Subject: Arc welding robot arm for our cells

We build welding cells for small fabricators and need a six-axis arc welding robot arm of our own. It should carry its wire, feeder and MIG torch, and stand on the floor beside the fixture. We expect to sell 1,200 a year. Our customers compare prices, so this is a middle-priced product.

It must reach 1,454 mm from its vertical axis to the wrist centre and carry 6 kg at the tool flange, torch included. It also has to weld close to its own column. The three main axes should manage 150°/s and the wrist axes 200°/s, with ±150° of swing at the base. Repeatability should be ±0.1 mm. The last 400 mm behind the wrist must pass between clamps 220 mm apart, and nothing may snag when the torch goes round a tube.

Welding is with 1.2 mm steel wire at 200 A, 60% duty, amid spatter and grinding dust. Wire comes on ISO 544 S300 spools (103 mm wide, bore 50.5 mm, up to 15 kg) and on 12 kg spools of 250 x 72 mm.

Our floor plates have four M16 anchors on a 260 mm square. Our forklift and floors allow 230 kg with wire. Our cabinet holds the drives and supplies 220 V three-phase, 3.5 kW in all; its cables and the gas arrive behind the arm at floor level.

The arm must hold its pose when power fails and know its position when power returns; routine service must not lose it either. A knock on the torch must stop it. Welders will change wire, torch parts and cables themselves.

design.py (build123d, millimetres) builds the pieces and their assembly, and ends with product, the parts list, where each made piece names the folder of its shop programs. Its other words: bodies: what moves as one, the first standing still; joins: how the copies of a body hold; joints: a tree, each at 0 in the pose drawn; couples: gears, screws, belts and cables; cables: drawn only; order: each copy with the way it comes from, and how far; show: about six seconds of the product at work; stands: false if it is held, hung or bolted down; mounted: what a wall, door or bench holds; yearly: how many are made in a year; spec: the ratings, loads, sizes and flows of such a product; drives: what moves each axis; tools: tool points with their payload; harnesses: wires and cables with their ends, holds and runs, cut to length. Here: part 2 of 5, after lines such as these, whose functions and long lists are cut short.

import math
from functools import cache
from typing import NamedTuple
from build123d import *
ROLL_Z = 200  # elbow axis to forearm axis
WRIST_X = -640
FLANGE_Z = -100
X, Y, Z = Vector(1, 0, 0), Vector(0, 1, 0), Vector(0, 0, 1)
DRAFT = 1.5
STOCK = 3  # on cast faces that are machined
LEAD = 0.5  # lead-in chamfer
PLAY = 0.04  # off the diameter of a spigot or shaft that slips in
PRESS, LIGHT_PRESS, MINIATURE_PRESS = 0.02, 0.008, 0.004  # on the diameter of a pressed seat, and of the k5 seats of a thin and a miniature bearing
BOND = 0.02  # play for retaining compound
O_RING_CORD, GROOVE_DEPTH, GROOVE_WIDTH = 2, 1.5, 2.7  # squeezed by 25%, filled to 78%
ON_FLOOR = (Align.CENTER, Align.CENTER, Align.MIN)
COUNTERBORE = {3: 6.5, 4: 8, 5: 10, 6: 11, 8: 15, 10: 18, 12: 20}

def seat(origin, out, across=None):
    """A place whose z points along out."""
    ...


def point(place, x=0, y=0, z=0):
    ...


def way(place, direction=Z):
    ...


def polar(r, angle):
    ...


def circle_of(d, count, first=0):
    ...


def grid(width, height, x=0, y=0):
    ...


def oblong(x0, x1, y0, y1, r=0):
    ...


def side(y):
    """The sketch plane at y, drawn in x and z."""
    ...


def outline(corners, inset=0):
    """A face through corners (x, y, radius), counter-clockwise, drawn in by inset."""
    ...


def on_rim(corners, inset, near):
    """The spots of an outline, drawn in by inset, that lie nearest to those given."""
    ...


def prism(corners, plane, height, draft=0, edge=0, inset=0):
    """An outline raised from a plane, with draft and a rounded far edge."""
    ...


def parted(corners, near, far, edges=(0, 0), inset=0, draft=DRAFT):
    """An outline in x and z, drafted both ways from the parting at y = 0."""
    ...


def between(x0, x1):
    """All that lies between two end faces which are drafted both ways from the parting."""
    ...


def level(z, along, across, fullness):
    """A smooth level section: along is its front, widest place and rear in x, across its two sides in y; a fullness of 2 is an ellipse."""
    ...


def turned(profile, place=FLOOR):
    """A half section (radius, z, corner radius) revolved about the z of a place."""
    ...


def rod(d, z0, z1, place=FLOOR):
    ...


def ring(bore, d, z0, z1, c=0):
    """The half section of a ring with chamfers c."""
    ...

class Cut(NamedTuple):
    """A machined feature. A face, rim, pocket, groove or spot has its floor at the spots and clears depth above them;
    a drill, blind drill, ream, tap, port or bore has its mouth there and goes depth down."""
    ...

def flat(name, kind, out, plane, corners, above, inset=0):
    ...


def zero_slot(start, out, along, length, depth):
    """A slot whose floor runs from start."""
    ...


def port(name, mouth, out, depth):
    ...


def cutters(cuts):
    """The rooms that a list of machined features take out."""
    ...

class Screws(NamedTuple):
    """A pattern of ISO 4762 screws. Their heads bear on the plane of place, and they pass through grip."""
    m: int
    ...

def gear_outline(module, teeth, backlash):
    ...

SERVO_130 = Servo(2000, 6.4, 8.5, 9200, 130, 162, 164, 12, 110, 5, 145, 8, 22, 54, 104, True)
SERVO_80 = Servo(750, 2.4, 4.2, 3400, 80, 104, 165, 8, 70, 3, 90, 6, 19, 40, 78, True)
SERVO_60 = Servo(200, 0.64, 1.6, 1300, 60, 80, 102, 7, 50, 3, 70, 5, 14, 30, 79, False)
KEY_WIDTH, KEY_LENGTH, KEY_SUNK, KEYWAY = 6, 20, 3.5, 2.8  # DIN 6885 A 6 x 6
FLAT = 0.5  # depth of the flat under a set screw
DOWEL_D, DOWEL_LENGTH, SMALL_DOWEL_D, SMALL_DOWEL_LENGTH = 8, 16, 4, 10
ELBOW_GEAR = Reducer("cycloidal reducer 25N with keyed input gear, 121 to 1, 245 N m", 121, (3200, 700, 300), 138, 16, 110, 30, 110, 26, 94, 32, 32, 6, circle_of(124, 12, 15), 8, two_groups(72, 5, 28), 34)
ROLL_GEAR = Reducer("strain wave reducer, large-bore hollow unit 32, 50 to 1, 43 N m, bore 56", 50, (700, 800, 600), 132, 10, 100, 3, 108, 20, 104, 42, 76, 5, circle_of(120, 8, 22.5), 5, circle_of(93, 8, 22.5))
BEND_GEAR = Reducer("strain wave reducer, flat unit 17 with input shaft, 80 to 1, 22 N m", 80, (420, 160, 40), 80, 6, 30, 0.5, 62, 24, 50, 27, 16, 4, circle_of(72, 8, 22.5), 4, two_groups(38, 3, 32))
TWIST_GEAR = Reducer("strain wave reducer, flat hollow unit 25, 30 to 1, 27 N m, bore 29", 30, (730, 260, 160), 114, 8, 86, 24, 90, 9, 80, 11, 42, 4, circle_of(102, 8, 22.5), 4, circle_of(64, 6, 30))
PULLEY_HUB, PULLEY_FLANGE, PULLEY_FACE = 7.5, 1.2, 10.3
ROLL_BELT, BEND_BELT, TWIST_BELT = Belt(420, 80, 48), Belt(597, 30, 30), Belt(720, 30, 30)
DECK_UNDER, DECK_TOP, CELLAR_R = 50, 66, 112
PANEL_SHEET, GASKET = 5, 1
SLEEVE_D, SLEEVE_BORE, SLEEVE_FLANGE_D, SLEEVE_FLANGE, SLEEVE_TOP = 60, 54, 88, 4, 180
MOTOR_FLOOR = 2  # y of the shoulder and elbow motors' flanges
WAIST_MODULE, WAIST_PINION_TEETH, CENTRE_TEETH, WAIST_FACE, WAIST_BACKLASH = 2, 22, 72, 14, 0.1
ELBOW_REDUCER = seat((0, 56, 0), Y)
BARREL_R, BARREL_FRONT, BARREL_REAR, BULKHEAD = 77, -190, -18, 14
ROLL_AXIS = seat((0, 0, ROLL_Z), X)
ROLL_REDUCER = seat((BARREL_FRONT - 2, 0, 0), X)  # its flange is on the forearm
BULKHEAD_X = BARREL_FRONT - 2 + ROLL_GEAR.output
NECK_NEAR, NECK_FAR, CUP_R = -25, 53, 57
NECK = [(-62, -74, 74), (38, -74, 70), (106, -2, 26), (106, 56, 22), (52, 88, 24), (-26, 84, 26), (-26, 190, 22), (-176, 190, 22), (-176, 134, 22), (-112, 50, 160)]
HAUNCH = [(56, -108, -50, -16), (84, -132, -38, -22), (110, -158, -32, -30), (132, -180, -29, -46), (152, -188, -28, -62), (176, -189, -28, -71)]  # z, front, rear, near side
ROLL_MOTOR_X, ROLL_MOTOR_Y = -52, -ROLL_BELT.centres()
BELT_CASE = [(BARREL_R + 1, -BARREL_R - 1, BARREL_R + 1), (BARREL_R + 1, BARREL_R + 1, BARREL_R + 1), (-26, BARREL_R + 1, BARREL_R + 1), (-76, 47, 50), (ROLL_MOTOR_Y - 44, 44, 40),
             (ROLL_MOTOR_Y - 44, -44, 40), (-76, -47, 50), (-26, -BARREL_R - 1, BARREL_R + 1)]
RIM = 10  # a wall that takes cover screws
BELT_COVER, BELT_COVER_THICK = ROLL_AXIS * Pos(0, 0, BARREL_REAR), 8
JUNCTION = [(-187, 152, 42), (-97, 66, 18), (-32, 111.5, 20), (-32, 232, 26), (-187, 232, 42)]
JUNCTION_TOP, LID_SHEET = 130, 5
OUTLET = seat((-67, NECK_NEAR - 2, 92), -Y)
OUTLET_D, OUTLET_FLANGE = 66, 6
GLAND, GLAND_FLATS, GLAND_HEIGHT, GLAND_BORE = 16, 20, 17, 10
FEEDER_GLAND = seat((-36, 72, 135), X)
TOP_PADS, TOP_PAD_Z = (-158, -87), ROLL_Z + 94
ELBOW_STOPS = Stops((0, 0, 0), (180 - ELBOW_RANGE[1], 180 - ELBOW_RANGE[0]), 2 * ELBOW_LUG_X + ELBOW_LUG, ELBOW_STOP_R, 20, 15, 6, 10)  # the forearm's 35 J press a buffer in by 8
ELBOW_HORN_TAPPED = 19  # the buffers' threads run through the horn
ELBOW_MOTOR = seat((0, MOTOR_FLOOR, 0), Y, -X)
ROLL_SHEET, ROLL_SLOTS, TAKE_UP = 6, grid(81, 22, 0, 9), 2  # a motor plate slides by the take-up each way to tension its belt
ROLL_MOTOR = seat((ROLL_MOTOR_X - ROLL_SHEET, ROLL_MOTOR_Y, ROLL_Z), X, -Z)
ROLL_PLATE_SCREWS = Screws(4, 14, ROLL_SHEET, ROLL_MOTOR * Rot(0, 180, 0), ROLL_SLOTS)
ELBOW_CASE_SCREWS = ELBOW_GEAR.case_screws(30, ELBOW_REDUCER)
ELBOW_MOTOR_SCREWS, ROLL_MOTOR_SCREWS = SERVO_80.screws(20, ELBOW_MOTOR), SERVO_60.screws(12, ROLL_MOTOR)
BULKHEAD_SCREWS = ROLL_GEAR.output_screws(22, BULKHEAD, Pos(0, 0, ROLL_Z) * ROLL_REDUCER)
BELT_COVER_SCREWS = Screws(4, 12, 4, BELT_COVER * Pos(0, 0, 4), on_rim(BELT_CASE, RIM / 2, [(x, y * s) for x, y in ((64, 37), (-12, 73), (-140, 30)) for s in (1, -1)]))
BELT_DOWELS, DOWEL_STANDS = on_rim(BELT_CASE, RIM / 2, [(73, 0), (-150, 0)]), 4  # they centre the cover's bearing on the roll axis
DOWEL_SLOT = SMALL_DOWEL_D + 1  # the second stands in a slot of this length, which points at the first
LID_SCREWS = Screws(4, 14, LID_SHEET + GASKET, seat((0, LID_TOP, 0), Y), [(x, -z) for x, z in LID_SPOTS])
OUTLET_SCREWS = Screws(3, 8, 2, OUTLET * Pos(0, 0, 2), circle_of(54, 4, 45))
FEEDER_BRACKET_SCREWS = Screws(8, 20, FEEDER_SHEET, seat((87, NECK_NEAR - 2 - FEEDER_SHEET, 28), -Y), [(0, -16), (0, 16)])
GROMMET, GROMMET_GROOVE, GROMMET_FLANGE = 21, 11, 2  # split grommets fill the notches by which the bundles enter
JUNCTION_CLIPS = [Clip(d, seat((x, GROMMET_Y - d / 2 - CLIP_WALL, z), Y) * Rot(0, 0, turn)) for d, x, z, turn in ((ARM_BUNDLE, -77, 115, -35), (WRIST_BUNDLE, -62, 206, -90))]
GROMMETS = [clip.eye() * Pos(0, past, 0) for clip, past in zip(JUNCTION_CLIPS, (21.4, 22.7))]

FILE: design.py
RIVET_HOLES = [Pos(x, 0, ROLL_Z) * Rot(angle, 0, 0) * Pos(0, 0, BARREL_R) for x in (-178, -154) for angle in (62, 92)]  # for the rating plate
ELBOW_PORTS = [port("elbow grease outlet", (0, 15, -73.6), -Z, 42)]
ELBOW_JIG_CUTS = [ROLL_PLATE_SCREWS.threads(), *ELBOW_PORTS, *ELBOW_STOPS.threads(ELBOW_HORN_TAPPED), *[Cut("rivet hole", "blind drill", way(place), [place.position], 2.5, 4) for place in RIVET_HOLES]]
ELBOW_CUTS = [
    Cut("elbow reducer face", "pocket", Y, [ELBOW_REDUCER.position], 146, STOCK + 1, 98),
    Cut("elbow reducer pilot", "bore", Y, [ELBOW_REDUCER.position], ELBOW_GEAR.spigot_d, ELBOW_GEAR.spigot + 1, 60),
    Cut("elbow motor pilot", "bore", Y, [point(ELBOW_REDUCER, z=-ELBOW_GEAR.spigot - 1)], SERVO_80.pilot, 27, 56), ELBOW_CASE_SCREWS.threads(),
    zero_slot((0, NECK_FAR - 9, -68), Y, -Z, 12, 12),
    flat("lid face", "rim", Y, side(JUNCTION_TOP), JUNCTION, STOCK + 1), LID_SCREWS.threads(),
    *[flat("grommet notch", "pocket", Y, Plane(place).offset(-GROMMET / 2), oblong(-GROMMET / 2, GROMMET / 2, -12, 12, 6), GROMMET) for place in GROMMETS],
    *[cut for clip in JUNCTION_CLIPS for cut in (clip.land(3), clip.screw().threads())],
    Cut("elbow motor seat", "pocket", -Y, [ELBOW_MOTOR.position], SERVO_80.corners + 4, STOCK + 3, 56),
    SERVO_80.seal_groove(ELBOW_MOTOR), ELBOW_MOTOR_SCREWS.threads(),
    Cut("outlet seat", "pocket", -Y, [OUTLET.position], OUTLET_D + 2, 19), Cut("outlet hole", "pocket", -Y, [point(OUTLET, z=-16)], 34, 16), OUTLET_SCREWS.threads(),
    flat("feeder pad", "face", -Y, side(NECK_NEAR - 2), oblong(68, 106, -4, 60), STOCK + 1), FEEDER_BRACKET_SCREWS.threads(),
    flat("roll motor face", "pocket", -Y, side(ROLL_MOTOR_Y + 32), oblong(ROLL_MOTOR_X - 24, ROLL_MOTOR_X, ROLL_Z - 62, ROLL_Z + 62, 11), 78),
    Cut("barrel front", "face", -X, [(BARREL_FRONT, 0, ROLL_Z)], 2 * BARREL_R + 4, STOCK + 1, 120),
    Cut("room for the roll flange", "pocket", -X, [(BARREL_FRONT + 20, 0, ROLL_Z)], ROLL_GEAR.flange_d + 4, 20, 94),
    Cut("roll reducer pilot", "bore", -X, [(BARREL_FRONT + 20, 0, ROLL_Z)], ROLL_GEAR.output_d, BULKHEAD_X - BARREL_FRONT - 20, 76), BULKHEAD_SCREWS.back_holes(),
    zero_slot((BARREL_FRONT + 6, 0, ROLL_Z + BARREL_R - 6), -X, Z, 12, 6),
    flat("belt cover face", "rim", X, Plane(BELT_COVER), BELT_CASE, STOCK + 2, -2), BULKHEAD_SCREWS.seats(4, 13), BELT_COVER_SCREWS.threads(),
    Cut("dowel holes", "ream", X, [point(BELT_COVER, *spot) for spot in BELT_DOWELS], SMALL_DOWEL_D, SMALL_DOWEL_LENGTH - DOWEL_STANDS),
    Cut("hole for the roll motor's pulley", "pocket", X, [point(ROLL_MOTOR, z=ROLL_SHEET - 1)], SERVO_60.pilot + 2, 12),
    Cut("gland seat", "spot", X, [FEEDER_GLAND.position], 26, 4), Cut("gland thread", "tap", X, [FEEDER_GLAND.position], GLAND, 16),
    flat("accessory pads", "face", Z, Plane.XY.offset(TOP_PAD_Z), oblong(TOP_PADS[0] - 26, TOP_PADS[1] + 26, -28, 28), STOCK + 1),
    Cut("accessory threads", "tap", Z, [(x, y, TOP_PAD_Z) for x in TOP_PADS for y in (-14, 14)], 6, 12)]


@cache
def elbow_skin():
    with BuildPart() as skin:
        add(parted(NECK, -NECK_NEAR, NECK_FAR, (19, 4)))
        add(rod(2 * BARREL_R, BARREL_FRONT - 6, BARREL_REAR - 2, ROLL_AXIS * Rot(0, 0, 90)) & between(BARREL_FRONT - STOCK - 0.5, 0))
        loft([level(z, (front, (front + rear) / 2, rear), (near, 40), (4, 4)) for z, front, rear, near in HAUNCH])
        add(prism(BELT_CASE, Plane(ROLL_AXIS), ROLL_MOTOR_X - 8) & between(ROLL_MOTOR_X - 5, BARREL_REAR + 5))
        for x in TOP_PADS:
            add(parted(oblong(x - 23, x + 23, ROLL_Z + 50, TOP_PAD_Z + STOCK, 3), 25, 25, (2, 2)))
        add(prism(JUNCTION, side(0), -JUNCTION_TOP - STOCK, 1.1))
        add(turned([(0, 40), (71, 40), (70, ELBOW_REDUCER.position.Y + STOCK), (0, ELBOW_REDUCER.position.Y + STOCK)], seat((0, 0, 0), Y)))
        add(ELBOW_STOPS.horn(NECK_FAR, 75))
        add(turned([(0, -20), (OUTLET_D / 2 + 5, -20), (OUTLET_D / 2 + 3, 2, 2), (0, 2)], OUTLET))
        add(prism(oblong(71, 103, 0, 56, 12), side(0), STOCK + 2 - NECK_NEAR, 2))
        add(turned([(0, -40), (CUP_R + 2, -40), (CUP_R - 1, MOTOR_FLOOR - STOCK, 3), (31.5, MOTOR_FLOOR - STOCK), (31, 0), (32, 28), (51, 28), (52.5, 70), (0, 70)], seat((0, 0, 0), Y)), mode=Mode.SUBTRACT)
        add(junction_room(), mode=Mode.SUBTRACT)
    return skin.part


def junction_room():
    """The box on the far side in which the harness branches"""
    with BuildPart() as room:
        add(prism(JUNCTION, side(JUNCTION_TOP + 5), JUNCTION_TOP + 5 - NECK_FAR - 1, DRAFT, inset=RIM + 2))
        add(rod(2 * BARREL_R + 2, -200, 0, ROLL_AXIS * Rot(0, 0, 90)), mode=Mode.SUBTRACT)
        for clip in JUNCTION_CLIPS:
            add(prism(oblong(-clip.d - 7, 7, -7, 7, 5), Plane(clip.place).offset(2), -60, -2), mode=Mode.SUBTRACT)
    return room.part


@cache
def elbow_room():
    """The barrel's bore, the belt case and the hollow neck"""
    back, inner = BULKHEAD_X + BULKHEAD + 2, BARREL_R - RIM
    with BuildPart() as room:
        add(prism([(-92, 44, 8), (-38, 72, 8), (-38, 150), (-130, 150), (-130, 96, 20)], side(NECK_FAR - 8), NECK_FAR - NECK_NEAR - 18))
        add(turned([(0, BARREL_FRONT - 20), (65, BARREL_FRONT - 20), (65, BARREL_FRONT + 17), (49, BARREL_FRONT + 17), (49, BULKHEAD_X - STOCK), (41, BULKHEAD_X - STOCK),
                    (41, back), (inner, back, 6), (inner, 0), (0, 0)], ROLL_AXIS))
        add(prism(BELT_CASE, Plane(ROLL_AXIS).offset(ROLL_MOTOR_X + 8), 46, inset=RIM))
        add(rod(32, 0, NECK_FAR + 6, seat((-113, 0, 126), Y)))
        add(junction_room(), mode=Mode.SUBTRACT)
    return room.part


def make_elbow_housing():
    with BuildPart() as housing:
        add(elbow_skin())
        add(elbow_room(), mode=Mode.SUBTRACT)
        add(cutters(ELBOW_CUTS + ELBOW_JIG_CUTS), mode=Mode.SUBTRACT)
    return housing.part


ROLL_BEARING = (60, 78, 10)
GUIDE_D, GUIDE_BORE, GUIDE_COLLAR, BELT_BOSS = 54, 50, 3, 22
GUIDE_SEAT = seat((0, 0, BELT_BOSS + GUIDE_COLLAR), -Z)
GUIDE_SCREWS = Screws(3, 8, GUIDE_COLLAR, Pos(0, 0, BELT_BOSS + GUIDE_COLLAR), circle_of(64, 3, 60))
BELT_COVER_CUTS = [
    flat("joint face", "face", -Z, Plane.XY, BELT_CASE, 2 * STOCK, -7),
    Cut("bearing seat", "bore", -Z, [(0, 0, 0)], ROLL_BEARING[1], ROLL_BEARING[2] + 0.5),  # H7: the cover slides off the outer ring
    Cut("dowel hole", "ream", -Z, [(*BELT_DOWELS[0], 0)], SMALL_DOWEL_D, DOWEL_STANDS + 0.5),
    flat("dowel slot", "rim", -Z, Plane((*BELT_DOWELS[1], DOWEL_STANDS + 0.5)), oblong(-DOWEL_SLOT / 2, DOWEL_SLOT / 2, -SMALL_DOWEL_D / 2, SMALL_DOWEL_D / 2, SMALL_DOWEL_D / 2), DOWEL_STANDS + 0.5, -PLAY / 4),
    Cut("relief for the inner ring", "pocket", -Z, [(0, 0, ROLL_BEARING[2] + 2)], 72, 2),
    Cut("guide tube seat", "bore", -Z, [(0, 0, ROLL_BEARING[2] + 2)], GUIDE_D, BELT_BOSS - ROLL_BEARING[2] - 1),
    Cut("boss", "face", Z, [(0, 0, BELT_BOSS)], 90, STOCK), GUIDE_SCREWS.threads(),
    BELT_COVER_SCREWS.at(BELT_COVER.inverse()).seats(5), BELT_COVER_SCREWS.at(BELT_COVER.inverse()).holes()]


@cache
def belt_cover_skin():
    with BuildPart() as skin:
        add(prism(BELT_CASE, Plane.XY.offset(-2), BELT_COVER_THICK + 2, 3, 5))
        add(turned([(0, 2), (54, 2), (44, BELT_BOSS + 2, 5), (0, BELT_BOSS + 2)]))
    return skin.part


def make_belt_cover():
    with BuildPart() as cover:
        add(belt_cover_skin())
        add(cutters(BELT_COVER_CUTS), mode=Mode.SUBTRACT)
    return cover.part


# ---------------------------------------------------------------- forearm: two hollow beams, origin above the elbow on the roll axis
BEAM = [(WRIST_X - 56, -68, 54), (-505, -25, 500), (-385, -14, 130), (-286, -50, 60), (-232, -52, 34), (-232, 86, 30), (-375, 91, 900), (-510, 80, 700), (WRIST_X - 56, 45, 54)]
BEAM_INNER, BEAM_FLOOR, BEAM_RIM, COVER_TOP, COVER_WALL = 58, 66, 83, 99, 4.5
BRIDGE_FRONT, BRIDGE_UNDER, WRIST_MOTOR_Z = -432, 25, 54  # the box between the beams that holds the wrist motors
PULLEY_Y = 73
WRIST_BEARING, WRIST_BEARING_Y = (50, 65, 7), 60
BEND_REDUCER = seat((0, -BEAM_FLOOR - BEND_GEAR.flange, 0), Y)  # from the wrist centre
TIE_X = -236
LEVELLING_PAD = oblong(-484, -458, 76, 89, 3)
ZERO_LUG_R, ZERO_LUG_TOP = 64, 72  # the lug on each beam's nose


def belt_place(belt, sign):
    """A wrist belt on the side sign, from the wrist centre toward its motor."""
    rise = WRIST_MOTOR_Z / belt.centres()
    return seat((WRIST_X, sign * PULLEY_Y, 0), Y * sign, Vector(math.sqrt(1 - rise ** 2), 0, rise))


BEND_DRIVE, TWIST_DRIVE = belt_place(BEND_BELT, -1), belt_place(TWIST_BELT, 1)
BEND_MOTOR = seat((point(BEND_DRIVE, BEND_BELT.centres()).X, -BEAM_FLOOR, WRIST_MOTOR_Z), -Y)
TWIST_MOTOR = seat((point(TWIST_DRIVE, TWIST_BELT.centres()).X, BEAM_FLOOR, WRIST_MOTOR_Z), Y)
MOTOR_SHEET, MOTOR_SLOTS = 3, [(-34, -10), (-34, 10), (36, 0)]
PLATE_SCREWS = [Screws(4, 10, MOTOR_SHEET, motor * Pos(0, 0, MOTOR_SHEET), MOTOR_SLOTS) for motor in (BEND_MOTOR, TWIST_MOTOR)]
BEND_CASE_SCREWS = Screws(BEND_GEAR.case_m, 12, BEND_GEAR.flange, Pos(WRIST_X, 0, 0) * BEND_REDUCER * Rot(180, 0, 0), BEND_GEAR.case_holes)
COVER_SPOTS = on_rim(BEAM, 7, [(-690, -8), (-621, 52), (-502, 73), (-376, 84), (-252, 78), (-262, -44), (-384, -12), (-509, -20), (-594, -38), (-662, -48)])
COVER_SCREWS = {sign: Screws(4, 14, 6, seat((0, sign * (BEAM_RIM + 6), 0), Y * sign), [(x, -sign * z) for x, z in COVER_SPOTS]) for sign in (-1, 1)}
ROLL_CASE_SCREWS = ROLL_GEAR.case_screws(20, ROLL_REDUCER)
FOREARM_CUTS = [
    *[cut for sign, motor, screws, window_end in zip((-1, 1), (BEND_MOTOR, TWIST_MOTOR), PLATE_SCREWS, (112, 80)) for cut in (
        flat("cover face", "rim", Y * sign, side(sign * BEAM_RIM), BEAM, STOCK + 1),
        flat("motor plate seat", "pocket", Y * sign, Plane(motor), oblong(-45, 47, -22, 22, 8), BEAM_RIM - BEAM_FLOOR),
        flat("motor window", "pocket", Y * sign, Plane(motor).offset(-10), oblong(-24, 27, -21.5, 21.5, 6), 10),
        flat("window to the motor's plugs", "pocket", Y * sign, Plane(motor).offset(-10), oblong(49, window_end, -20, 17, 8), 13),
        screws.threads(10), COVER_SCREWS[sign].threads())],
    Cut("bend reducer seat", "pocket", -Y, [(WRIST_X, -BEAM_FLOOR, 0)], BEND_GEAR.flange_d + 2, 3),
    Cut("bend reducer pilot", "bore", -Y, [(WRIST_X, -BEAM_FLOOR, 0)], BEND_GEAR.body_d, 9), BEND_CASE_SCREWS.threads(10),
    Cut("bearing land", "pocket", Y, [(WRIST_X, WRIST_BEARING_Y + WRIST_BEARING[2], 0)], 76, 3),
    Cut("wrist bearing seat", "bore", Y, [(WRIST_X, WRIST_BEARING_Y + WRIST_BEARING[2], 0)], WRIST_BEARING[1], WRIST_BEARING[2] + 0.3),  # H7: the outer ring floats, and the bend reducer alone locates the wrist
    Cut("trunnion hole", "pocket", Y, [(WRIST_X, BEAM_INNER - 1, 0)], 61, 3), zero_slot((WRIST_X + 7 - ZERO_LUG_R, BEAM_INNER - 1, 0), Y, -X, 12, ZERO_LUG_TOP - BEAM_INNER + 1),
    Cut("hub face", "pocket", X, [ROLL_REDUCER.position], 2 * BARREL_R + 4, STOCK + 2, 40),
    Cut("roll reducer pilot", "bore", X, [ROLL_REDUCER.position], ROLL_GEAR.spigot_d, ROLL_GEAR.spigot + 1, 48), ROLL_CASE_SCREWS.threads(),
    zero_slot(ROLL_REDUCER.position + Vector(-6, 0, BARREL_R - 6), X, Z, 12, 6)]


@cache
def forearm_skin():
    hub = ROLL_REDUCER.position.X
    with BuildPart() as skin:
        add(turned([(0, -380), (BARREL_R - 8, -380), (BARREL_R, -250, 300), (BARREL_R, hub + 6), (0, hub + 6)], seat((0, 0, 0), X, Z)))
        add(parted([(-372, -12), (-225, -90), (hub + 4, -90), (hub + 4, 90), (-372, 90)], 90, 90), mode=Mode.INTERSECT)
        add(parted(BEAM, BEAM_RIM + STOCK, BEAM_RIM + STOCK, draft=1.2))
        add(parted(LEVELLING_PAD, 76, 76, (1, 1), draft=1.2))  # levelling pads
        add(parted(oblong(WRIST_X - ZERO_LUG_R, WRIST_X - 50, -8, 8, 3), ZERO_LUG_TOP, ZERO_LUG_TOP, (1, 1), draft=1.2))
        for sign in (-1, 1):
            add(prism(BEAM, side(sign * (BEAM_RIM + 5)), sign * (BEAM_RIM + 5 - BEAM_FLOOR - 2.6), 2, 2, RIM + 1), mode=Mode.SUBTRACT)
    return skin.part


@cache
def forearm_room():
    """The gap between the beams, the torch cable's tunnel, and the motor box above it."""
    mouth = [(-BEAM_INNER + 1, -110, 40), (BEAM_INNER - 1, -110, 40), (BEAM_INNER - 1, BRIDGE_UNDER, 10), (-BEAM_INNER + 1, BRIDGE_UNDER, 10)]
    throat = [(-48, -56, 44), (48, -56, 44), (48, BRIDGE_UNDER, 10), (-48, BRIDGE_UNDER, 10)]
    with BuildPart() as room:
        add(prism(oblong(WRIST_X - 70, BRIDGE_FRONT, -BEAM_INNER, BEAM_INNER, 10), Plane.XY.offset(-80), 185))
        loft([Plane.YZ.offset(BRIDGE_FRONT - 15) * outline(mouth), Plane.YZ.offset(-212) * outline(throat)], ruled=True)
        add(rod(GUIDE_D + 2, -236, -170, seat((0, 0, 0), X)))
        add(prism(oblong(BRIDGE_FRONT + 7, -242, BRIDGE_UNDER + 6, 79, 8), side(BEAM_INNER), 2 * BEAM_INNER))
        for y0, y1 in ((-42, -4), (4, 42)):  # the wrist leads rise on both sides of a bar for their tie
            add(prism(oblong(TIE_X - 54, TIE_X + 14, y0, y1, 6), Plane.XY.offset(10), 32))
        add(prism(oblong(TIE_X - 20, TIE_X + 12, BRIDGE_UNDER + 6.5, 44, 4), side(20), 40))
    return room.part


def make_forearm():
    with BuildPart() as forearm:
        add(forearm_skin())
        add(forearm_room(), mode=Mode.SUBTRACT)
        add(cutters(FOREARM_CUTS), mode=Mode.SUBTRACT)
    return forearm.part


def forearm_cover_cuts(sign):
    return [flat("joint face", "face", Y * -sign, side(sign * (BEAM_RIM + GASKET)), BEAM, 2 * STOCK, -6), COVER_SCREWS[sign].seats(2), COVER_SCREWS[sign].holes()]


@cache
def forearm_cover_skin(sign):
    under = BEAM_RIM + GASKET - 2
    with BuildPart() as skin:
        add(prism(BEAM, side(sign * under), -sign * (COVER_TOP - under), 3, 12, 1.5))
        for (x, z), (rim_x, rim_z) in zip(COVER_SPOTS, on_rim(BEAM, 0, COVER_SPOTS)):  # a notch for each screw
            notch = seat((x, sign * (BEAM_RIM + 7.6), z), Y * sign, Vector(rim_x - x, 0, rim_z - z))
            add(prism(oblong(-4.6, 14, -4.6, 4.6, 4.4), Plane(notch), 12, -3), mode=Mode.SUBTRACT)
    return skin.part


@cache
def forearm_cover_room(sign):
    under = BEAM_RIM + GASKET - 3
    with BuildPart() as room:
        add(prism(BEAM, side(sign * under), -sign * (COVER_TOP - COVER_WALL - under), 3, 7, 6.5))
        add([turned([(0, -1), (8.5, -1), (9.5, 20), (0, 20)], seat((x, sign * under, z), Y * sign)) for x, z in COVER_SPOTS], mode=Mode.SUBTRACT)
    return room.part


def make_forearm_cover(sign):
    with BuildPart() as cover:
        add(forearm_cover_skin(sign))
        add(forearm_cover_room(sign), mode=Mode.SUBTRACT)
        add(cutters(forearm_cover_cuts(sign)), mode=Mode.SUBTRACT)
    return cover.part


def make_left_cover():
    return make_forearm_cover(-1)


def make_right_cover():
    return make_forearm_cover(1)


# ---------------------------------------------------------------- wrist body: origin at the wrist centre, the flange toward -z
WRIST_R, WRIST_TOP, WRIST_FACE, WRIST_ROOF = 56, -36, -81, -43
EAR_OUTER, NEAR_EAR, FAR_EAR = 56, -36, 20
EAR = [(-22, -68, 8), (22, -68, 8), (50, -12, 50), (50, 50, 50), (-50, 50, 50), (-50, -12, 50)]
TWIST_MODULE, TWIST_PINION_TEETH, TWIST_WHEEL_TEETH, TWIST_FACE, TWIST_BACKLASH = 1, 24, 48, 8, 0.06
COUNTER_Y = TWIST_MODULE * (TWIST_PINION_TEETH + TWIST_WHEEL_TEETH) / 2
MITRE_TEETH, MITRE_BACK = 20, 19  # module 1; from the apex to the hub's end
SMALL_BEARING, MITRE_BEARING = (8, 16, 5), (8, 19, 6)  # 688 on the pinion shaft, 698 under the belt's pull
CARTRIDGE_D, CARTRIDGE_FLANGE_D, CARTRIDGE_FLANGE, TRUNNION_PILOT, TRUNNION_END = 22, 24.5, 2, 26, 72
LINER_D, LINER_BORE, LINER_LAND, LINER_ROOF = 28, 25, -32, -36.5
TWIST_SEAL, PINION_ROOM = (35, 42, 4), 27  # a lip seal on the wave generator shuts the gear room off from the torch cable's way
TWIST_REDUCER = seat((0, 0, WRIST_FACE), -Z)
TWIST_CASE_SCREWS = TWIST_GEAR.case_screws(16, TWIST_REDUCER)
BEND_OUTPUT_SCREWS = BEND_GEAR.output_screws(14, 8, BEND_REDUCER)
LOCK_Z, LOCK_GROOVE, LOCK_ROOT, LOCK_SCREW = -31, 4.15, CARTRIDGE_D - 2, 8  # an M4 set screw in a groove locks the bearing cartridge
TRUNNION_SCREWS = Screws(4, 20, 11.5, seat((0, EAR_OUTER + 11.5, 0), Y), grid(20, 34))  # their heads pass the pulley
WRIST_PORTS = [*[port("gear room grease port", (*polar(WRIST_R - 0.5, angle), -50), Vector(*polar(1, angle)), 31) for angle in (-25, 15)],
               port("mitre grease port", (0, COUNTER_Y, 49.7), Z, 39)]  # it passes between the two groups of driver holes


def twist_ring_line(offset=0):
    """The way of the O-ring under the twist reducer's flange, round the pilot and the pinion room"""
    large, small, blend, pinion = TWIST_GEAR.spigot_d / 2 + 3.2, PINION_ROOM / 2 + 2.7, 6, Vector(0, COUNTER_Y)
    y = ((large + blend) ** 2 - (small + blend) ** 2 + COUNTER_Y ** 2) / (2 * COUNTER_Y)
    blends = [Vector(sign * math.sqrt((large + blend) ** 2 - y ** 2), y) for sign in (-1, 1)]
    on_large, on_small = [[centre + (spot - centre).normalized() * (r + offset) for spot in blends] for centre, r in ((Vector(), large), (pinion, small))]
    with BuildLine() as line:
        ThreePointArc(on_large[0], (0, -large - offset), on_large[1])
        RadiusArc(on_large[1], on_small[1], blend - offset)
        ThreePointArc(on_small[1], pinion + Y * (small + offset), on_small[0])
        RadiusArc(on_small[0], on_large[0], blend - offset)
    return line.wire()


FACE_GROOVE = 2.5
TWIST_GROOVE = Pos(0, 0, WRIST_FACE + GROOVE_DEPTH) * Face(twist_ring_line(FACE_GROOVE / 2), [twist_ring_line(-FACE_GROOVE / 2)])
WRIST_CUTS = [
    Cut("twist reducer face", "face", -Z, [TWIST_REDUCER.position], 2 * WRIST_R + 4, STOCK + 2.5),
    Cut("twist reducer pilot", "bore", -Z, [TWIST_REDUCER.position], TWIST_GEAR.spigot_d, TWIST_GEAR.spigot + 1, 40),
    Cut("gear room", "pocket", -Z, [(0, 0, WRIST_ROOF)], 54, 14), Cut("pinion room", "pocket", -Z, [(0, COUNTER_Y, WRIST_ROOF)], PINION_ROOM, WRIST_ROOF - WRIST_FACE),
    Cut("seal seat", "bore", -Z, [(0, 0, WRIST_ROOF)], *TWIST_SEAL[1:]), Cut("room for the liner's barb", "pocket", -Z, [(0, 0, LINER_ROOF)], 38, 3),
    Cut("liner seat", "bore", -Z, [(0, 0, LINER_ROOF)], LINER_D, 8), Cut("cartridge recess", "pocket", -Z, [(0, COUNTER_Y, WRIST_ROOF + CARTRIDGE_FLANGE)], CARTRIDGE_FLANGE_D + 0.5, CARTRIDGE_FLANGE),
    Cut("cartridge seat", "ream", -Z, [(0, COUNTER_Y, WRIST_ROOF)], CARTRIDGE_D, -WRIST_ROOF), TWIST_CASE_SCREWS.threads(),
    Cut("O-ring groove", "groove", -Z, [(0, 0, WRIST_FACE + GROOVE_DEPTH)], TWIST_GROOVE, GROOVE_DEPTH), zero_slot((WRIST_R - 6, 0, WRIST_FACE + 6), -Z, X, 12, 6),
    flat("far ear", "face", Y, side(EAR_OUTER), EAR, STOCK, -2), Cut("trunnion pilot", "bore", Y, [(0, EAR_OUTER, 0)], TRUNNION_PILOT, 32), TRUNNION_SCREWS.threads(),
    Cut("lock screw thread", "tap", Y, [(0, EAR_OUTER, LOCK_Z)], 4, 11), zero_slot((0, EAR_OUTER - 3, 10 - ZERO_LUG_R), Y, -Z, 13, 3),
    Cut("holes for the driver", "drill", Y, [(spot.X, EAR_OUTER, spot.Z) for spot in BEND_OUTPUT_SCREWS.spots()], COUNTERBORE[BEND_GEAR.output_m], EAR_OUTER - FAR_EAR + 1),
    flat("near ear", "face", -Y, side(-EAR_OUTER), EAR, STOCK, -2),
    Cut("room for the bend reducer", "pocket", -Y, [point(BEND_REDUCER, z=BEND_GEAR.output - 2)], BEND_GEAR.body_d + 3, 10),
    Cut("bend output pilot", "bore", -Y, [point(BEND_REDUCER, z=BEND_GEAR.output - 2)], BEND_GEAR.output_d, 2), BEND_OUTPUT_SCREWS.back_holes(),
    flat("land for the screw heads", "pocket", Z, Plane.XY.offset(-24), oblong(-64, 64, NEAR_EAR - 1, NEAR_EAR + 23, 11), 75),
    Cut("liner land", "pocket", Z, [(0, 0, LINER_LAND)], 36, 3)]


@cache
def wrist_skin():
    with BuildPart() as skin:
        add(turned([(0, WRIST_FACE - 9.5), (WRIST_R - 0.5, WRIST_FACE - 1.5), (WRIST_R - 0.5, WRIST_TOP, 14), (0, WRIST_TOP)]))
        add(turned([(0, WRIST_TOP - 1), (27, WRIST_TOP - 1), (23, LINER_LAND + 2, 3), (0, LINER_LAND + 2)]))
        add(prism(EAR, side(EAR_OUTER + 2), EAR_OUTER + 2 - FAR_EAR, -DRAFT, 5, 1))
        add(prism(EAR, side(-EAR_OUTER - 2), -EAR_OUTER - 3 - NEAR_EAR, -DRAFT, 3, 1))
    return skin.part


@cache
def wrist_room():
    return turned([(0, WRIST_FACE - 15), (41, WRIST_FACE - 15), (40, WRIST_FACE + 22, 3), (0, WRIST_FACE + 22)])


def make_wrist_body():
    with BuildPart() as wrist:
        add(wrist_skin())
        add(wrist_room(), mode=Mode.SUBTRACT)
        add(cutters(WRIST_CUTS + WRIST_PORTS), mode=Mode.SUBTRACT)
    return wrist.part


# ---------------------------------------------------------------- turned pieces: a half section about z, and what is milled or drilled after
def lathe_piece(profile, cuts=()):
    with BuildPart() as piece:
        with BuildSketch(Plane.XZ):
            add(outline(profile))
        revolve(axis=Axis.Z)
        if cuts:
            add(cutters(cuts), mode=Mode.SUBTRACT)
    return piece.part


def flanged(bore, d, flange_d, flange, length, c=LEAD):
    """The half section of a bush whose flange stands on z = 0."""
    a, b, f = bore / 2, d / 2, flange_d / 2
    return [(a + c, 0), (f - c, 0), (f, c), (f, flange), (b, flange), (b, length - c), (b - c, length), (a + c, length), (a, length - c), (a, c)]


def grooved(blank, d, z0, z1):
    with BuildPart() as piece:
        add(blank)
        add(turned(ring(d, 2 * d, z0, z1)), mode=Mode.SUBTRACT)
    return piece.part


def screw_flat(d, z):
    return flat("flat for the set screw", "pocket", X, Plane.YZ.offset(d / 2 - FLAT), oblong(-12, 12, z - 2.5, z + 2.5, 2.2), 1)


def toothed(blank, module, teeth, backlash, z0, z1):
    with BuildPart() as gear:
        add(blank)
        with BuildSketch(Plane.XY.offset(z0)):
            Circle(module * (teeth / 2 + 2))
            add(gear_outline(module, teeth, backlash), mode=Mode.SUBTRACT)
        extrude(amount=z1 - z0, mode=Mode.SUBTRACT)
    return gear.part


SLEEVE_SUNK = 0.2  # the flange lies below the deck, so that the carrier bears on the deck alone
CABLE_SLEEVE = flanged(SLEEVE_BORE, SLEEVE_D, SLEEVE_FLANGE_D - 0.1, SLEEVE_FLANGE - SLEEVE_SUNK, SLEEVE_TOP - DECK_TOP + SLEEVE_FLANGE, 1)
SLEEVE_RING = 82  # an O-ring in a step of the flange seals on the reducer's carrier, and holds the sleeve down
CABLE_SLEEVE[3:4] = [(CABLE_SLEEVE[3][0], SLEEVE_FLANGE - GROOVE_DEPTH), (SLEEVE_RING / 2, SLEEVE_FLANGE - GROOVE_DEPTH), (SLEEVE_RING / 2, SLEEVE_FLANGE - SLEEVE_SUNK)]


def make_cable_sleeve():
    return lathe_piece(CABLE_SLEEVE)


PINION_LENGTH, PINION_FACE, PINION_HUB = 26, WAIST_FACE + 2, 36


def waist_pinion_profile(bore):
    return flanged(bore, PINION_HUB, WAIST_MODULE * (WAIST_PINION_TEETH + 2), PINION_FACE, PINION_LENGTH)


def make_waist_pinion():
    with BuildPart() as pinion:
        add(toothed(lathe_piece(waist_pinion_profile(SERVO_130.shaft)), WAIST_MODULE, WAIST_PINION_TEETH, WAIST_BACKLASH, 0, PINION_FACE))
        Box(SERVO_130.shaft / 2 + KEYWAY, KEY_WIDTH, PINION_LENGTH, align=(Align.MIN, Align.CENTER, Align.MIN), mode=Mode.SUBTRACT)
    return pinion.part


ROLL_INPUT_END, ROLL_SHAFT_FLANGE, ROLL_SHAFT_D, ROLL_PILOT, ROLL_PILOT_LENGTH = ROLL_GEAR.output + 4, 5, 62, 61, 2
ROLL_SHAFT_X = ROLL_REDUCER.position.X + ROLL_INPUT_END
ROLL_PULLEY_X = ROLL_MOTOR_X + 10
ROLL_SHOULDER, ROLL_SEAT_R, ROLL_BODY_R, ROLL_PILOT_R, ROLL_BORE_R = BARREL_REAR - ROLL_SHAFT_X, (ROLL_BEARING[0] + LIGHT_PRESS) / 2, (ROLL_SHAFT_D - PLAY) / 2, (ROLL_PILOT - PLAY / 2) / 2, GUIDE_D / 2 + 0.75
ROLL_SHAFT_END = ROLL_SHOULDER + ROLL_BEARING[2]
ROLL_SHAFT = [(ROLL_BORE_R + LEAD, -ROLL_PILOT_LENGTH), (ROLL_PILOT_R - LEAD, -ROLL_PILOT_LENGTH), (ROLL_PILOT_R, LEAD - ROLL_PILOT_LENGTH), (ROLL_PILOT_R, 0),
              *ring(0, ROLL_GEAR.input_d, 0, ROLL_SHAFT_FLANGE, LEAD)[1:5], (ROLL_BODY_R, ROLL_SHAFT_FLANGE), (ROLL_BODY_R, ROLL_SHOULDER - 0.3), (ROLL_BODY_R - 0.3, ROLL_SHOULDER), (ROLL_SEAT_R, ROLL_SHOULDER),
              (ROLL_SEAT_R, ROLL_SHAFT_END - LEAD), (ROLL_SEAT_R - LEAD, ROLL_SHAFT_END), (ROLL_BORE_R + LEAD, ROLL_SHAFT_END), (ROLL_BORE_R, ROLL_SHAFT_END - LEAD), (ROLL_BORE_R, LEAD - ROLL_PILOT_LENGTH)]
ROLL_SHAFT_SCREWS = Screws(3, 10, ROLL_SHAFT_FLANGE, Pos(0, 0, ROLL_SHAFT_FLANGE), circle_of(69, 6))
ROLL_SHAFT_CUTS = [ROLL_SHAFT_SCREWS.back_holes(), screw_flat(ROLL_SHAFT_D, ROLL_PULLEY_X + PULLEY_HUB / 2 - ROLL_SHAFT_X)]


def make_roll_shaft():
    return lathe_piece(ROLL_SHAFT, ROLL_SHAFT_CUTS)


GUIDE_TUBE = flanged(GUIDE_BORE, GUIDE_D - 0.15, 72, GUIDE_COLLAR, 212)
GUIDE_TUBE_CUTS = [GUIDE_SCREWS.at(GUIDE_SEAT.inverse()).holes()]
LINER_COLLAR, LINER_LENGTH = 2, 67
BARB_Z, BARB_R = LINER_COLLAR + LINER_LAND - LINER_ROOF + 0.2, LINER_D / 2 + 0.35  # its barb snaps in above the lip seal
WRIST_LINER = flanged(LINER_BORE, LINER_D - 0.2, 34, LINER_COLLAR, LINER_LENGTH, 0.4)
WRIST_LINER[4:5] = [(BARB_R, LINER_COLLAR), (BARB_R, BARB_Z + 0.4), (WRIST_LINER[4][0], BARB_Z + 2.4)]


def make_guide_tube():
    return lathe_piece(GUIDE_TUBE, GUIDE_TUBE_CUTS)


def make_wrist_liner():
    return grooved(lathe_piece(WRIST_LINER), LINER_D - PLAY, LINER_COLLAR, BARB_Z)


def two_seats(bearing, z0, z1, first):
    """The bore, from z1 down to z0, of a housing into which two bearings slip with retaining compound; the lower one stands on first."""
    r, width = (bearing[1] + BOND) / 2, bearing[2]
    return [(r + 0.3, z1), (r, z1 - 0.3), (r, z1 - width), (r - 1.5, z1 - width), (r - 1.5, first + width), (r, first + width), (r, z0 + 0.3), (r + 0.3, z0)]


MITRE_Y = COUNTER_Y + MITRE_BACK
TRUNNION_SEAT_R, TRUNNION_SPIGOT_R, TRUNNION_COLLAR = (WRIST_BEARING[0] + LIGHT_PRESS) / 2, (TRUNNION_PILOT - PLAY) / 2, WRIST_BEARING_Y + WRIST_BEARING[2]
TRUNNION = [(TRUNNION_SPIGOT_R - LEAD, EAR_OUTER - 3), (TRUNNION_SPIGOT_R, EAR_OUTER - 3 + LEAD), (TRUNNION_SPIGOT_R, EAR_OUTER), (TRUNNION_SEAT_R - LEAD, EAR_OUTER), (TRUNNION_SEAT_R, EAR_OUTER + LEAD),
            (TRUNNION_SEAT_R, TRUNNION_COLLAR), (27, TRUNNION_COLLAR), (27, TRUNNION_END - LEAD), (27 - LEAD, TRUNNION_END), *two_seats(MITRE_BEARING, EAR_OUTER - 3, TRUNNION_END, MITRE_Y)]
TRUNNION_CUTS = [TRUNNION_SCREWS.at(seat((0, 0, 0), Y).inverse()).seats(5), TRUNNION_SCREWS.at(seat((0, 0, 0), Y).inverse()).holes()]
CARTRIDGE_R = (CARTRIDGE_D - PLAY / 2) / 2
CARTRIDGE = [(CARTRIDGE_FLANGE_D / 2 - LEAD, WRIST_ROOF), (CARTRIDGE_FLANGE_D / 2, WRIST_ROOF + LEAD), (CARTRIDGE_FLANGE_D / 2, WRIST_ROOF + CARTRIDGE_FLANGE), (CARTRIDGE_R, WRIST_ROOF + CARTRIDGE_FLANGE),
             (CARTRIDGE_R, -MITRE_BACK - LEAD), (CARTRIDGE_R - LEAD, -MITRE_BACK), *two_seats(SMALL_BEARING, WRIST_ROOF, -MITRE_BACK, WRIST_ROOF)]


def make_trunnion():
    return lathe_piece(TRUNNION, TRUNNION_CUTS)


def make_bearing_cartridge():
    return grooved(lathe_piece(CARTRIDGE), LOCK_ROOT, LOCK_Z - LOCK_GROOVE / 2, LOCK_Z + LOCK_GROOVE / 2)


SMALL_R, MITRE_FRONT, MITRE_SCREW = (SMALL_BEARING[0] + MINIATURE_PRESS) / 2, 8, 4.5
PULLEY_SEAT_R = (SMALL_BEARING[0] - PLAY / 2) / 2
MITRE_SHAFT = [(0, COUNTER_Y + MITRE_FRONT), (SMALL_R - LEAD, COUNTER_Y + MITRE_FRONT), (SMALL_R, COUNTER_Y + MITRE_FRONT + LEAD), (SMALL_R, TRUNNION_END), (5.2, TRUNNION_END), (5.2, PULLEY_Y),
               (PULLEY_SEAT_R, PULLEY_Y), (PULLEY_SEAT_R, PULLEY_Y + 19 - LEAD), (PULLEY_SEAT_R - LEAD, PULLEY_Y + 19), (0, PULLEY_Y + 19)]
MITRE_SHAFT_CUTS = [screw_flat(SMALL_BEARING[0], z) for z in (MITRE_Y - MITRE_SCREW, PULLEY_Y + PULLEY_HUB / 2)]
TWIST_TEETH_TOP = WRIST_ROOF - 2
TWIST_TEETH_UNDER, PINION_TIP = TWIST_TEETH_TOP - TWIST_FACE, TWIST_MODULE * (TWIST_PINION_TEETH / 2 + 1)
PINION_SHAFT = [(0, TWIST_TEETH_UNDER), *ring(0, 2 * PINION_TIP, TWIST_TEETH_UNDER, TWIST_TEETH_TOP, 0.3)[1:5], (5.2, TWIST_TEETH_TOP, 0.8), (5.2, WRIST_ROOF), (SMALL_R, WRIST_ROOF),
                (SMALL_R, -MITRE_FRONT - LEAD), (SMALL_R - LEAD, -MITRE_FRONT), (0, -MITRE_FRONT)]
PINION_SHAFT_CUTS = [screw_flat(SMALL_BEARING[0], MITRE_SCREW - MITRE_BACK)]
TWIST_HUB = 38
TWIST_WHEEL = ring(TWIST_HUB, TWIST_MODULE * (TWIST_WHEEL_TEETH + 2), TWIST_TEETH_UNDER, TWIST_TEETH_TOP, 0.3)

def make_mitre_shaft():
    return lathe_piece(MITRE_SHAFT, MITRE_SHAFT_CUTS)


def make_pinion_shaft():
    return toothed(lathe_piece(PINION_SHAFT, PINION_SHAFT_CUTS), TWIST_MODULE, TWIST_PINION_TEETH, TWIST_BACKLASH, TWIST_TEETH_UNDER, TWIST_TEETH_TOP)


def make_twist_wheel():
    return toothed(lathe_piece(TWIST_WHEEL), TWIST_MODULE, TWIST_WHEEL_TEETH, TWIST_BACKLASH, TWIST_TEETH_UNDER, TWIST_TEETH_TOP)


CABLE_OUTLET_CUTS = [OUTLET_SCREWS.at(OUTLET.inverse()).seats(4), OUTLET_SCREWS.at(OUTLET.inverse()).holes()]


def cable_outlet_profile(bore):
    return [(bore / 2, 0), (OUTLET_D / 2, 0), (OUTLET_D / 2, OUTLET_FLANGE - 1, 1), (17, OUTLET_FLANGE - 1), (16, OUTLET_FLANGE), (bore / 2, OUTLET_FLANGE)]


def make_cable_outlet():
    return lathe_piece(cable_outlet_profile(GLAND), CABLE_OUTLET_CUTS)


# ---------------------------------------------------------------- tool flange and torch, drawn from the wrist centre
FLANGE_D, FLANGE_PILOT, FLANGE_TOP = 88, 50, WRIST_FACE - TWIST_GEAR.output
SENSOR_SEAM, SENSOR_END, SENSOR_BORE, SENSOR_SEAT, HOLDER_END = -146, -153, 40, -134, -231
NECK_D, NECK_TOP, NECK_KNEE, NECK_ANGLE, NECK_RADIUS, NECK_TAIL = 16, -193, -358, 30, 70, 42
# The current runs in a copper tube of 44 mm2; a sleeve keeps it from the neck's outer tube, the nozzle and the holder
INSULATION_D, CONDUCTOR_D, GAS_BORE, CONDUCTOR_TOP = 11, 9, 5, -172
NECK_COLLAR_D, NECK_COLLAR, NECK_KEY, NECK_KEY_LENGTH = 24, 5, 4, 5  # the collar sets the neck's length and its key the neck's turn
SOCKET_D, SOCKET_CORE, SOCKET_FLOOR, SOCKET_MOUTH, SOCKET_TOP, SOCKET_RING_Z, NECK_LINER_HEAD = 22, 16, -192, -189, -140, -185, 6
FLANGE_SCREWS = TWIST_GEAR.output_screws(10, 3.5, TWIST_REDUCER)
MOUNT_SCREWS = Screws(4, 16, 9, seat((0, 0, FLANGE_Z - 9), -Z), circle_of(64, 6))
HOLDER_SCREWS = Screws(4, 12, 6, seat((0, 0, SENSOR_END - 6), -Z), circle_of(70, 3, 30))
CLAMP_SCREW = Screws(5, 16, 8, seat((-15, -7, HOLDER_END + 10), -Y))
SOCKET_LOCK = seat((SOCKET_D / 2 - FLAT + LOCK_SCREW, 0, -186), X)
# Diamond pins clock the flange on the reducer, the shock sensor on the flange and the holder on the sensor
FLANGE_DOWEL, SENSOR_DOWEL, HOLDER_DOWEL = (polar(35, angle) for angle in (195, 15, -90))
SLIT, SLIT_SAW, SLIT_AT = 2, 100, (-44, 0, HOLDER_END + 8)


def small_dowel_hole(spot, z, out, depth=SMALL_DOWEL_LENGTH / 2):
    return Cut("dowel hole", "ream", out, [(*spot, z)], SMALL_DOWEL_D, depth)


def small_dowel_place(spot, z, out):
    """A pin that stands out of the face at z, with its x along the radius."""
    return seat((*spot, z), out, Vector(*spot)) * Pos(0, 0, DOWEL_STANDS - SMALL_DOWEL_LENGTH)


def spanner_flats(across, z):
    return [flat("spanner flat", "pocket", X * sign, Plane.YZ.offset(sign * across / 2), oblong(-12, 12, z - 4, z + 4, 3.2), 2.5) for sign in (1, -1)]


TOOL_FLANGE = [(FLANGE_PILOT / 2 + LEAD, FLANGE_Z), (FLANGE_D / 2 - LEAD, FLANGE_Z), (FLANGE_D / 2, FLANGE_Z + LEAD), (FLANGE_D / 2, FLANGE_TOP + 1.5), (TWIST_GEAR.output_d / 2 + 0.3, FLANGE_TOP + 1.5),
               (TWIST_GEAR.output_d / 2, FLANGE_TOP + 1.2), (TWIST_GEAR.output_d / 2, FLANGE_TOP), (15, FLANGE_TOP), (15, FLANGE_Z + 4), (FLANGE_PILOT / 2, FLANGE_Z + 4), (FLANGE_PILOT / 2, FLANGE_Z + LEAD)]
TOOL_FLANGE_CUTS = [FLANGE_SCREWS.seats(5), FLANGE_SCREWS.holes(), MOUNT_SCREWS.threads(10),
                    Cut("dowel holes", "ream", -Z, [(*spot, FLANGE_Z) for spot in (FLANGE_DOWEL, SENSOR_DOWEL)], SMALL_DOWEL_D, FLANGE_TOP - FLANGE_Z + 1)]
HOLDER_PILOT_R = (SENSOR_BORE - PLAY) / 2
TORCH_HOLDER = [(NECK_D / 2 + LEAD, HOLDER_END), (22, HOLDER_END, 2), (22, -204), (39, -170), (41, -169), (42.5, SENSOR_END), (HOLDER_PILOT_R, SENSOR_END), (HOLDER_PILOT_R, SENSOR_END + 2.5),
                (HOLDER_PILOT_R - LEAD, SENSOR_END + 3), (SOCKET_D / 2 + LEAD, SENSOR_END + 3), (SOCKET_D / 2, SENSOR_END + 2.5), (SOCKET_D / 2, SOCKET_FLOOR), (NECK_D / 2, SOCKET_FLOOR), (NECK_D / 2, HOLDER_END + LEAD)]
TORCH_HOLDER_CUTS = [
    HOLDER_SCREWS.seats(33), HOLDER_SCREWS.back_holes(), small_dowel_hole(HOLDER_DOWEL, SENSOR_END, Z, SMALL_DOWEL_LENGTH - DOWEL_STANDS),
    flat("keyway", "rim", -Z, Plane.XY.offset(HOLDER_END + NECK_KEY_LENGTH + 0.5), oblong(4, 14, -NECK_KEY / 2, NECK_KEY / 2, NECK_KEY / 2), NECK_KEY_LENGTH + 0.5),
    Cut("way to the lock screw", "spot", way(SOCKET_LOCK), [point(SOCKET_LOCK, z=2)], 6, 13), Cut("lock screw thread", "tap", way(SOCKET_LOCK), [point(SOCKET_LOCK, z=2)], 4, 11),
    CLAMP_SCREW.seats(15, 13), CLAMP_SCREW.holes()._replace(depth=7), CLAMP_SCREW.threads(9.5)]
NECK_END = Pos(0, 0, NECK_KNEE) * Rot(0, 180 - NECK_ANGLE, 0) * Pos(0, 0, NECK_TAIL)
NOZZLE_THREAD, NOZZLE_FROM, SEAT_END, NOZZLE_END = 14, 24, 33, 100  # M14 x 1
DIFFUSER_THREAD, DIFFUSER_FROM, DIFFUSER_STUB, DIFFUSER_TAPPED, DIFFUSER_DRILLED = 8, 36, 7, 9, 11  # M8 x 1
TIP_FROM, TIP_THREAD, TIP_STUB = 68, 10, 8  # M6
NOZZLE_BORE, NOZZLE_TAPPED = NOZZLE_THREAD - 1, SEAT_END - NOZZLE_FROM + 2
DIFFUSER = [(GAS_BORE / 2, DIFFUSER_FROM), (4.9, DIFFUSER_FROM), (5.2, DIFFUSER_FROM + 0.3), (5.2, DIFFUSER_FROM + 12), (4.4, DIFFUSER_FROM + 13), (4.4, TIP_FROM), (GAS_BORE / 2, TIP_FROM)]
DIFFUSER_CUTS = [*spanner_flats(8, 62), Cut("gas holes", "drill", X, [(4.4, 0, z) for z in (51.5, 55)], 2, 9.5)]
NOZZLE = [(NOZZLE_BORE / 2, NOZZLE_FROM), (NECK_D / 2, NOZZLE_FROM), (NECK_D / 2, NOZZLE_END - 5), (NOZZLE_BORE / 2 + 0.7, NOZZLE_END), (NOZZLE_BORE / 2, NOZZLE_END)]
SENSOR_LEAD, SENSOR_SOCKET = seat((0, -SENSOR_BORE / 2 + 2.5, FLANGE_Z - 4), -Z), seat((-SOCKET_D / 2, 0, SOCKET_TOP - 4), -X)


def make_tool_flange():
    return lathe_piece(TOOL_FLANGE, TOOL_FLANGE_CUTS)


def make_shock_sensor():
    """Springs in it hold its plate on three seats. A knock of 40 N on the nozzle tips the plate and opens a contact."""
    pilot, bore = (FLANGE_PILOT - PLAY) / 2, SENSOR_BORE / 2
    with BuildPart() as sensor:
        add(turned([(bore + 5, SENSOR_SEAM), (46, SENSOR_SEAM, 2), (46, SENSOR_SEAM + 22), (42, SENSOR_SEAM + 30), (42, FLANGE_Z), (pilot, FLANGE_Z), (pilot, FLANGE_Z + 2), (pilot - LEAD, FLANGE_Z + 2.5),
                    (15, FLANGE_Z + 2.5), (15, FLANGE_Z - 4), (bore, FLANGE_Z - 4), (bore, SENSOR_SEAT), (bore + 5, SENSOR_SEAT)]))
        with PolarLocations(45, 3, 105):  # the screws of its jacket
            add(make_cap_screw(3, 4).moved(seat((1, 0, SENSOR_SEAM + 6), X)))
        add(cutters([MOUNT_SCREWS.seats(FLANGE_Z - SENSOR_SEAM), MOUNT_SCREWS.holes(), small_dowel_hole(SENSOR_DOWEL, FLANGE_Z, Z)]), mode=Mode.SUBTRACT)
    return sensor.part


def make_sensor_plate():
    bore, back = SENSOR_BORE / 2, SENSOR_SEAM - 0.5
    return lathe_piece([(bore, SENSOR_END), (42.5, SENSOR_END, 0.5), (43, back), (bore + 3, back), (bore + 4.9, SENSOR_SEAT), (bore, SENSOR_SEAT)],
                       [MOUNT_SCREWS.seats(FLANGE_Z - SENSOR_END), HOLDER_SCREWS.threads(), small_dowel_hole(HOLDER_DOWEL, SENSOR_END, -Z, 7)])


def make_torch_holder():
    with BuildPart() as holder:
        add(lathe_piece(TORCH_HOLDER, TORCH_HOLDER_CUTS))
        with Locations(seat(SLIT_AT, Y)):
            Cylinder(SLIT_SAW / 2, SLIT, mode=Mode.SUBTRACT)
    return holder.part


def neck_tube(d, bore, top, end):
    """A layer of the swan neck, from the height top to end past the outer tube."""
    tip = point(NECK_END, z=end)
    with BuildPart() as tube:
        with BuildLine(Plane.XZ):
            FilletPolyline((0, top), (0, NECK_KNEE), (tip.X, tip.Z), radius=NECK_RADIUS)
        with BuildSketch(Plane.XY.offset(top)):
            Circle(d / 2)
            Circle(bore / 2, mode=Mode.SUBTRACT)
        sweep()
    return tube.part


def make_torch_neck():
    with BuildPart() as neck:
        add(neck_tube(NECK_D, INSULATION_D, NECK_TOP, 0))
        add(turned(ring(NECK_D - 2, NECK_COLLAR_D, HOLDER_END - NECK_COLLAR, HOLDER_END, LEAD)))
        with Locations((NECK_D / 2 + 1, 0, HOLDER_END)):
            Box(5, NECK_KEY - PLAY / 4, NECK_KEY_LENGTH, align=ON_FLOOR)
    return neck.part


def make_nozzle_seat():
    bore, r = INSULATION_D / 2, NOZZLE_THREAD / 2
    return lathe_piece([(bore, 0), (8.5, 0, 0.5), (8.5, NOZZLE_FROM), (r, NOZZLE_FROM), (r, SEAT_END - 0.6), (r - 0.6, SEAT_END), (bore, SEAT_END)])


def make_neck_insulation():
    return neck_tube(INSULATION_D, CONDUCTOR_D, SOCKET_MOUTH - 0.5, DIFFUSER_FROM - 0.5)


def make_neck_conductor():
    r, bore, stub, end = CONDUCTOR_D / 2, GAS_BORE / 2, DIFFUSER_THREAD / 2, DIFFUSER_FROM + DIFFUSER_STUB
    with BuildPart() as conductor:
        add(neck_tube(CONDUCTOR_D, GAS_BORE, CONDUCTOR_TOP - 4, DIFFUSER_FROM))
        add(turned([(bore, CONDUCTOR_TOP - 4), (r, CONDUCTOR_TOP - 4), (r, CONDUCTOR_TOP - 1), (r - 0.4, CONDUCTOR_TOP), (bore + 1, CONDUCTOR_TOP)]))
        add(turned([(bore, DIFFUSER_FROM), (stub, DIFFUSER_FROM), (stub, end - 0.6), (stub - 0.6, end), (bore, end)], NECK_END))
    return conductor.part


def make_neck_liner():
    """It takes the wire in by a funnel and leads it to the contact tip; the gas flows past its head's flats and round it"""
    top = CONDUCTOR_TOP + NECK_LINER_HEAD
    with BuildPart() as liner:
        add(neck_tube(3.8, 1.8, top, TIP_FROM - TIP_STUB))
        with BuildSketch(Plane.XY.offset(CONDUCTOR_TOP)):
            Circle(CONDUCTOR_D / 2 - 0.1)
            Rectangle(CONDUCTOR_D, 4.2, mode=Mode.INTERSECT)
            Circle(1.5, mode=Mode.SUBTRACT)
        extrude(amount=NECK_LINER_HEAD)
        add(turned([(0, top - 4), (0.8, top - 4), (1.7, top), (0, top)]), mode=Mode.SUBTRACT)
    return liner.part
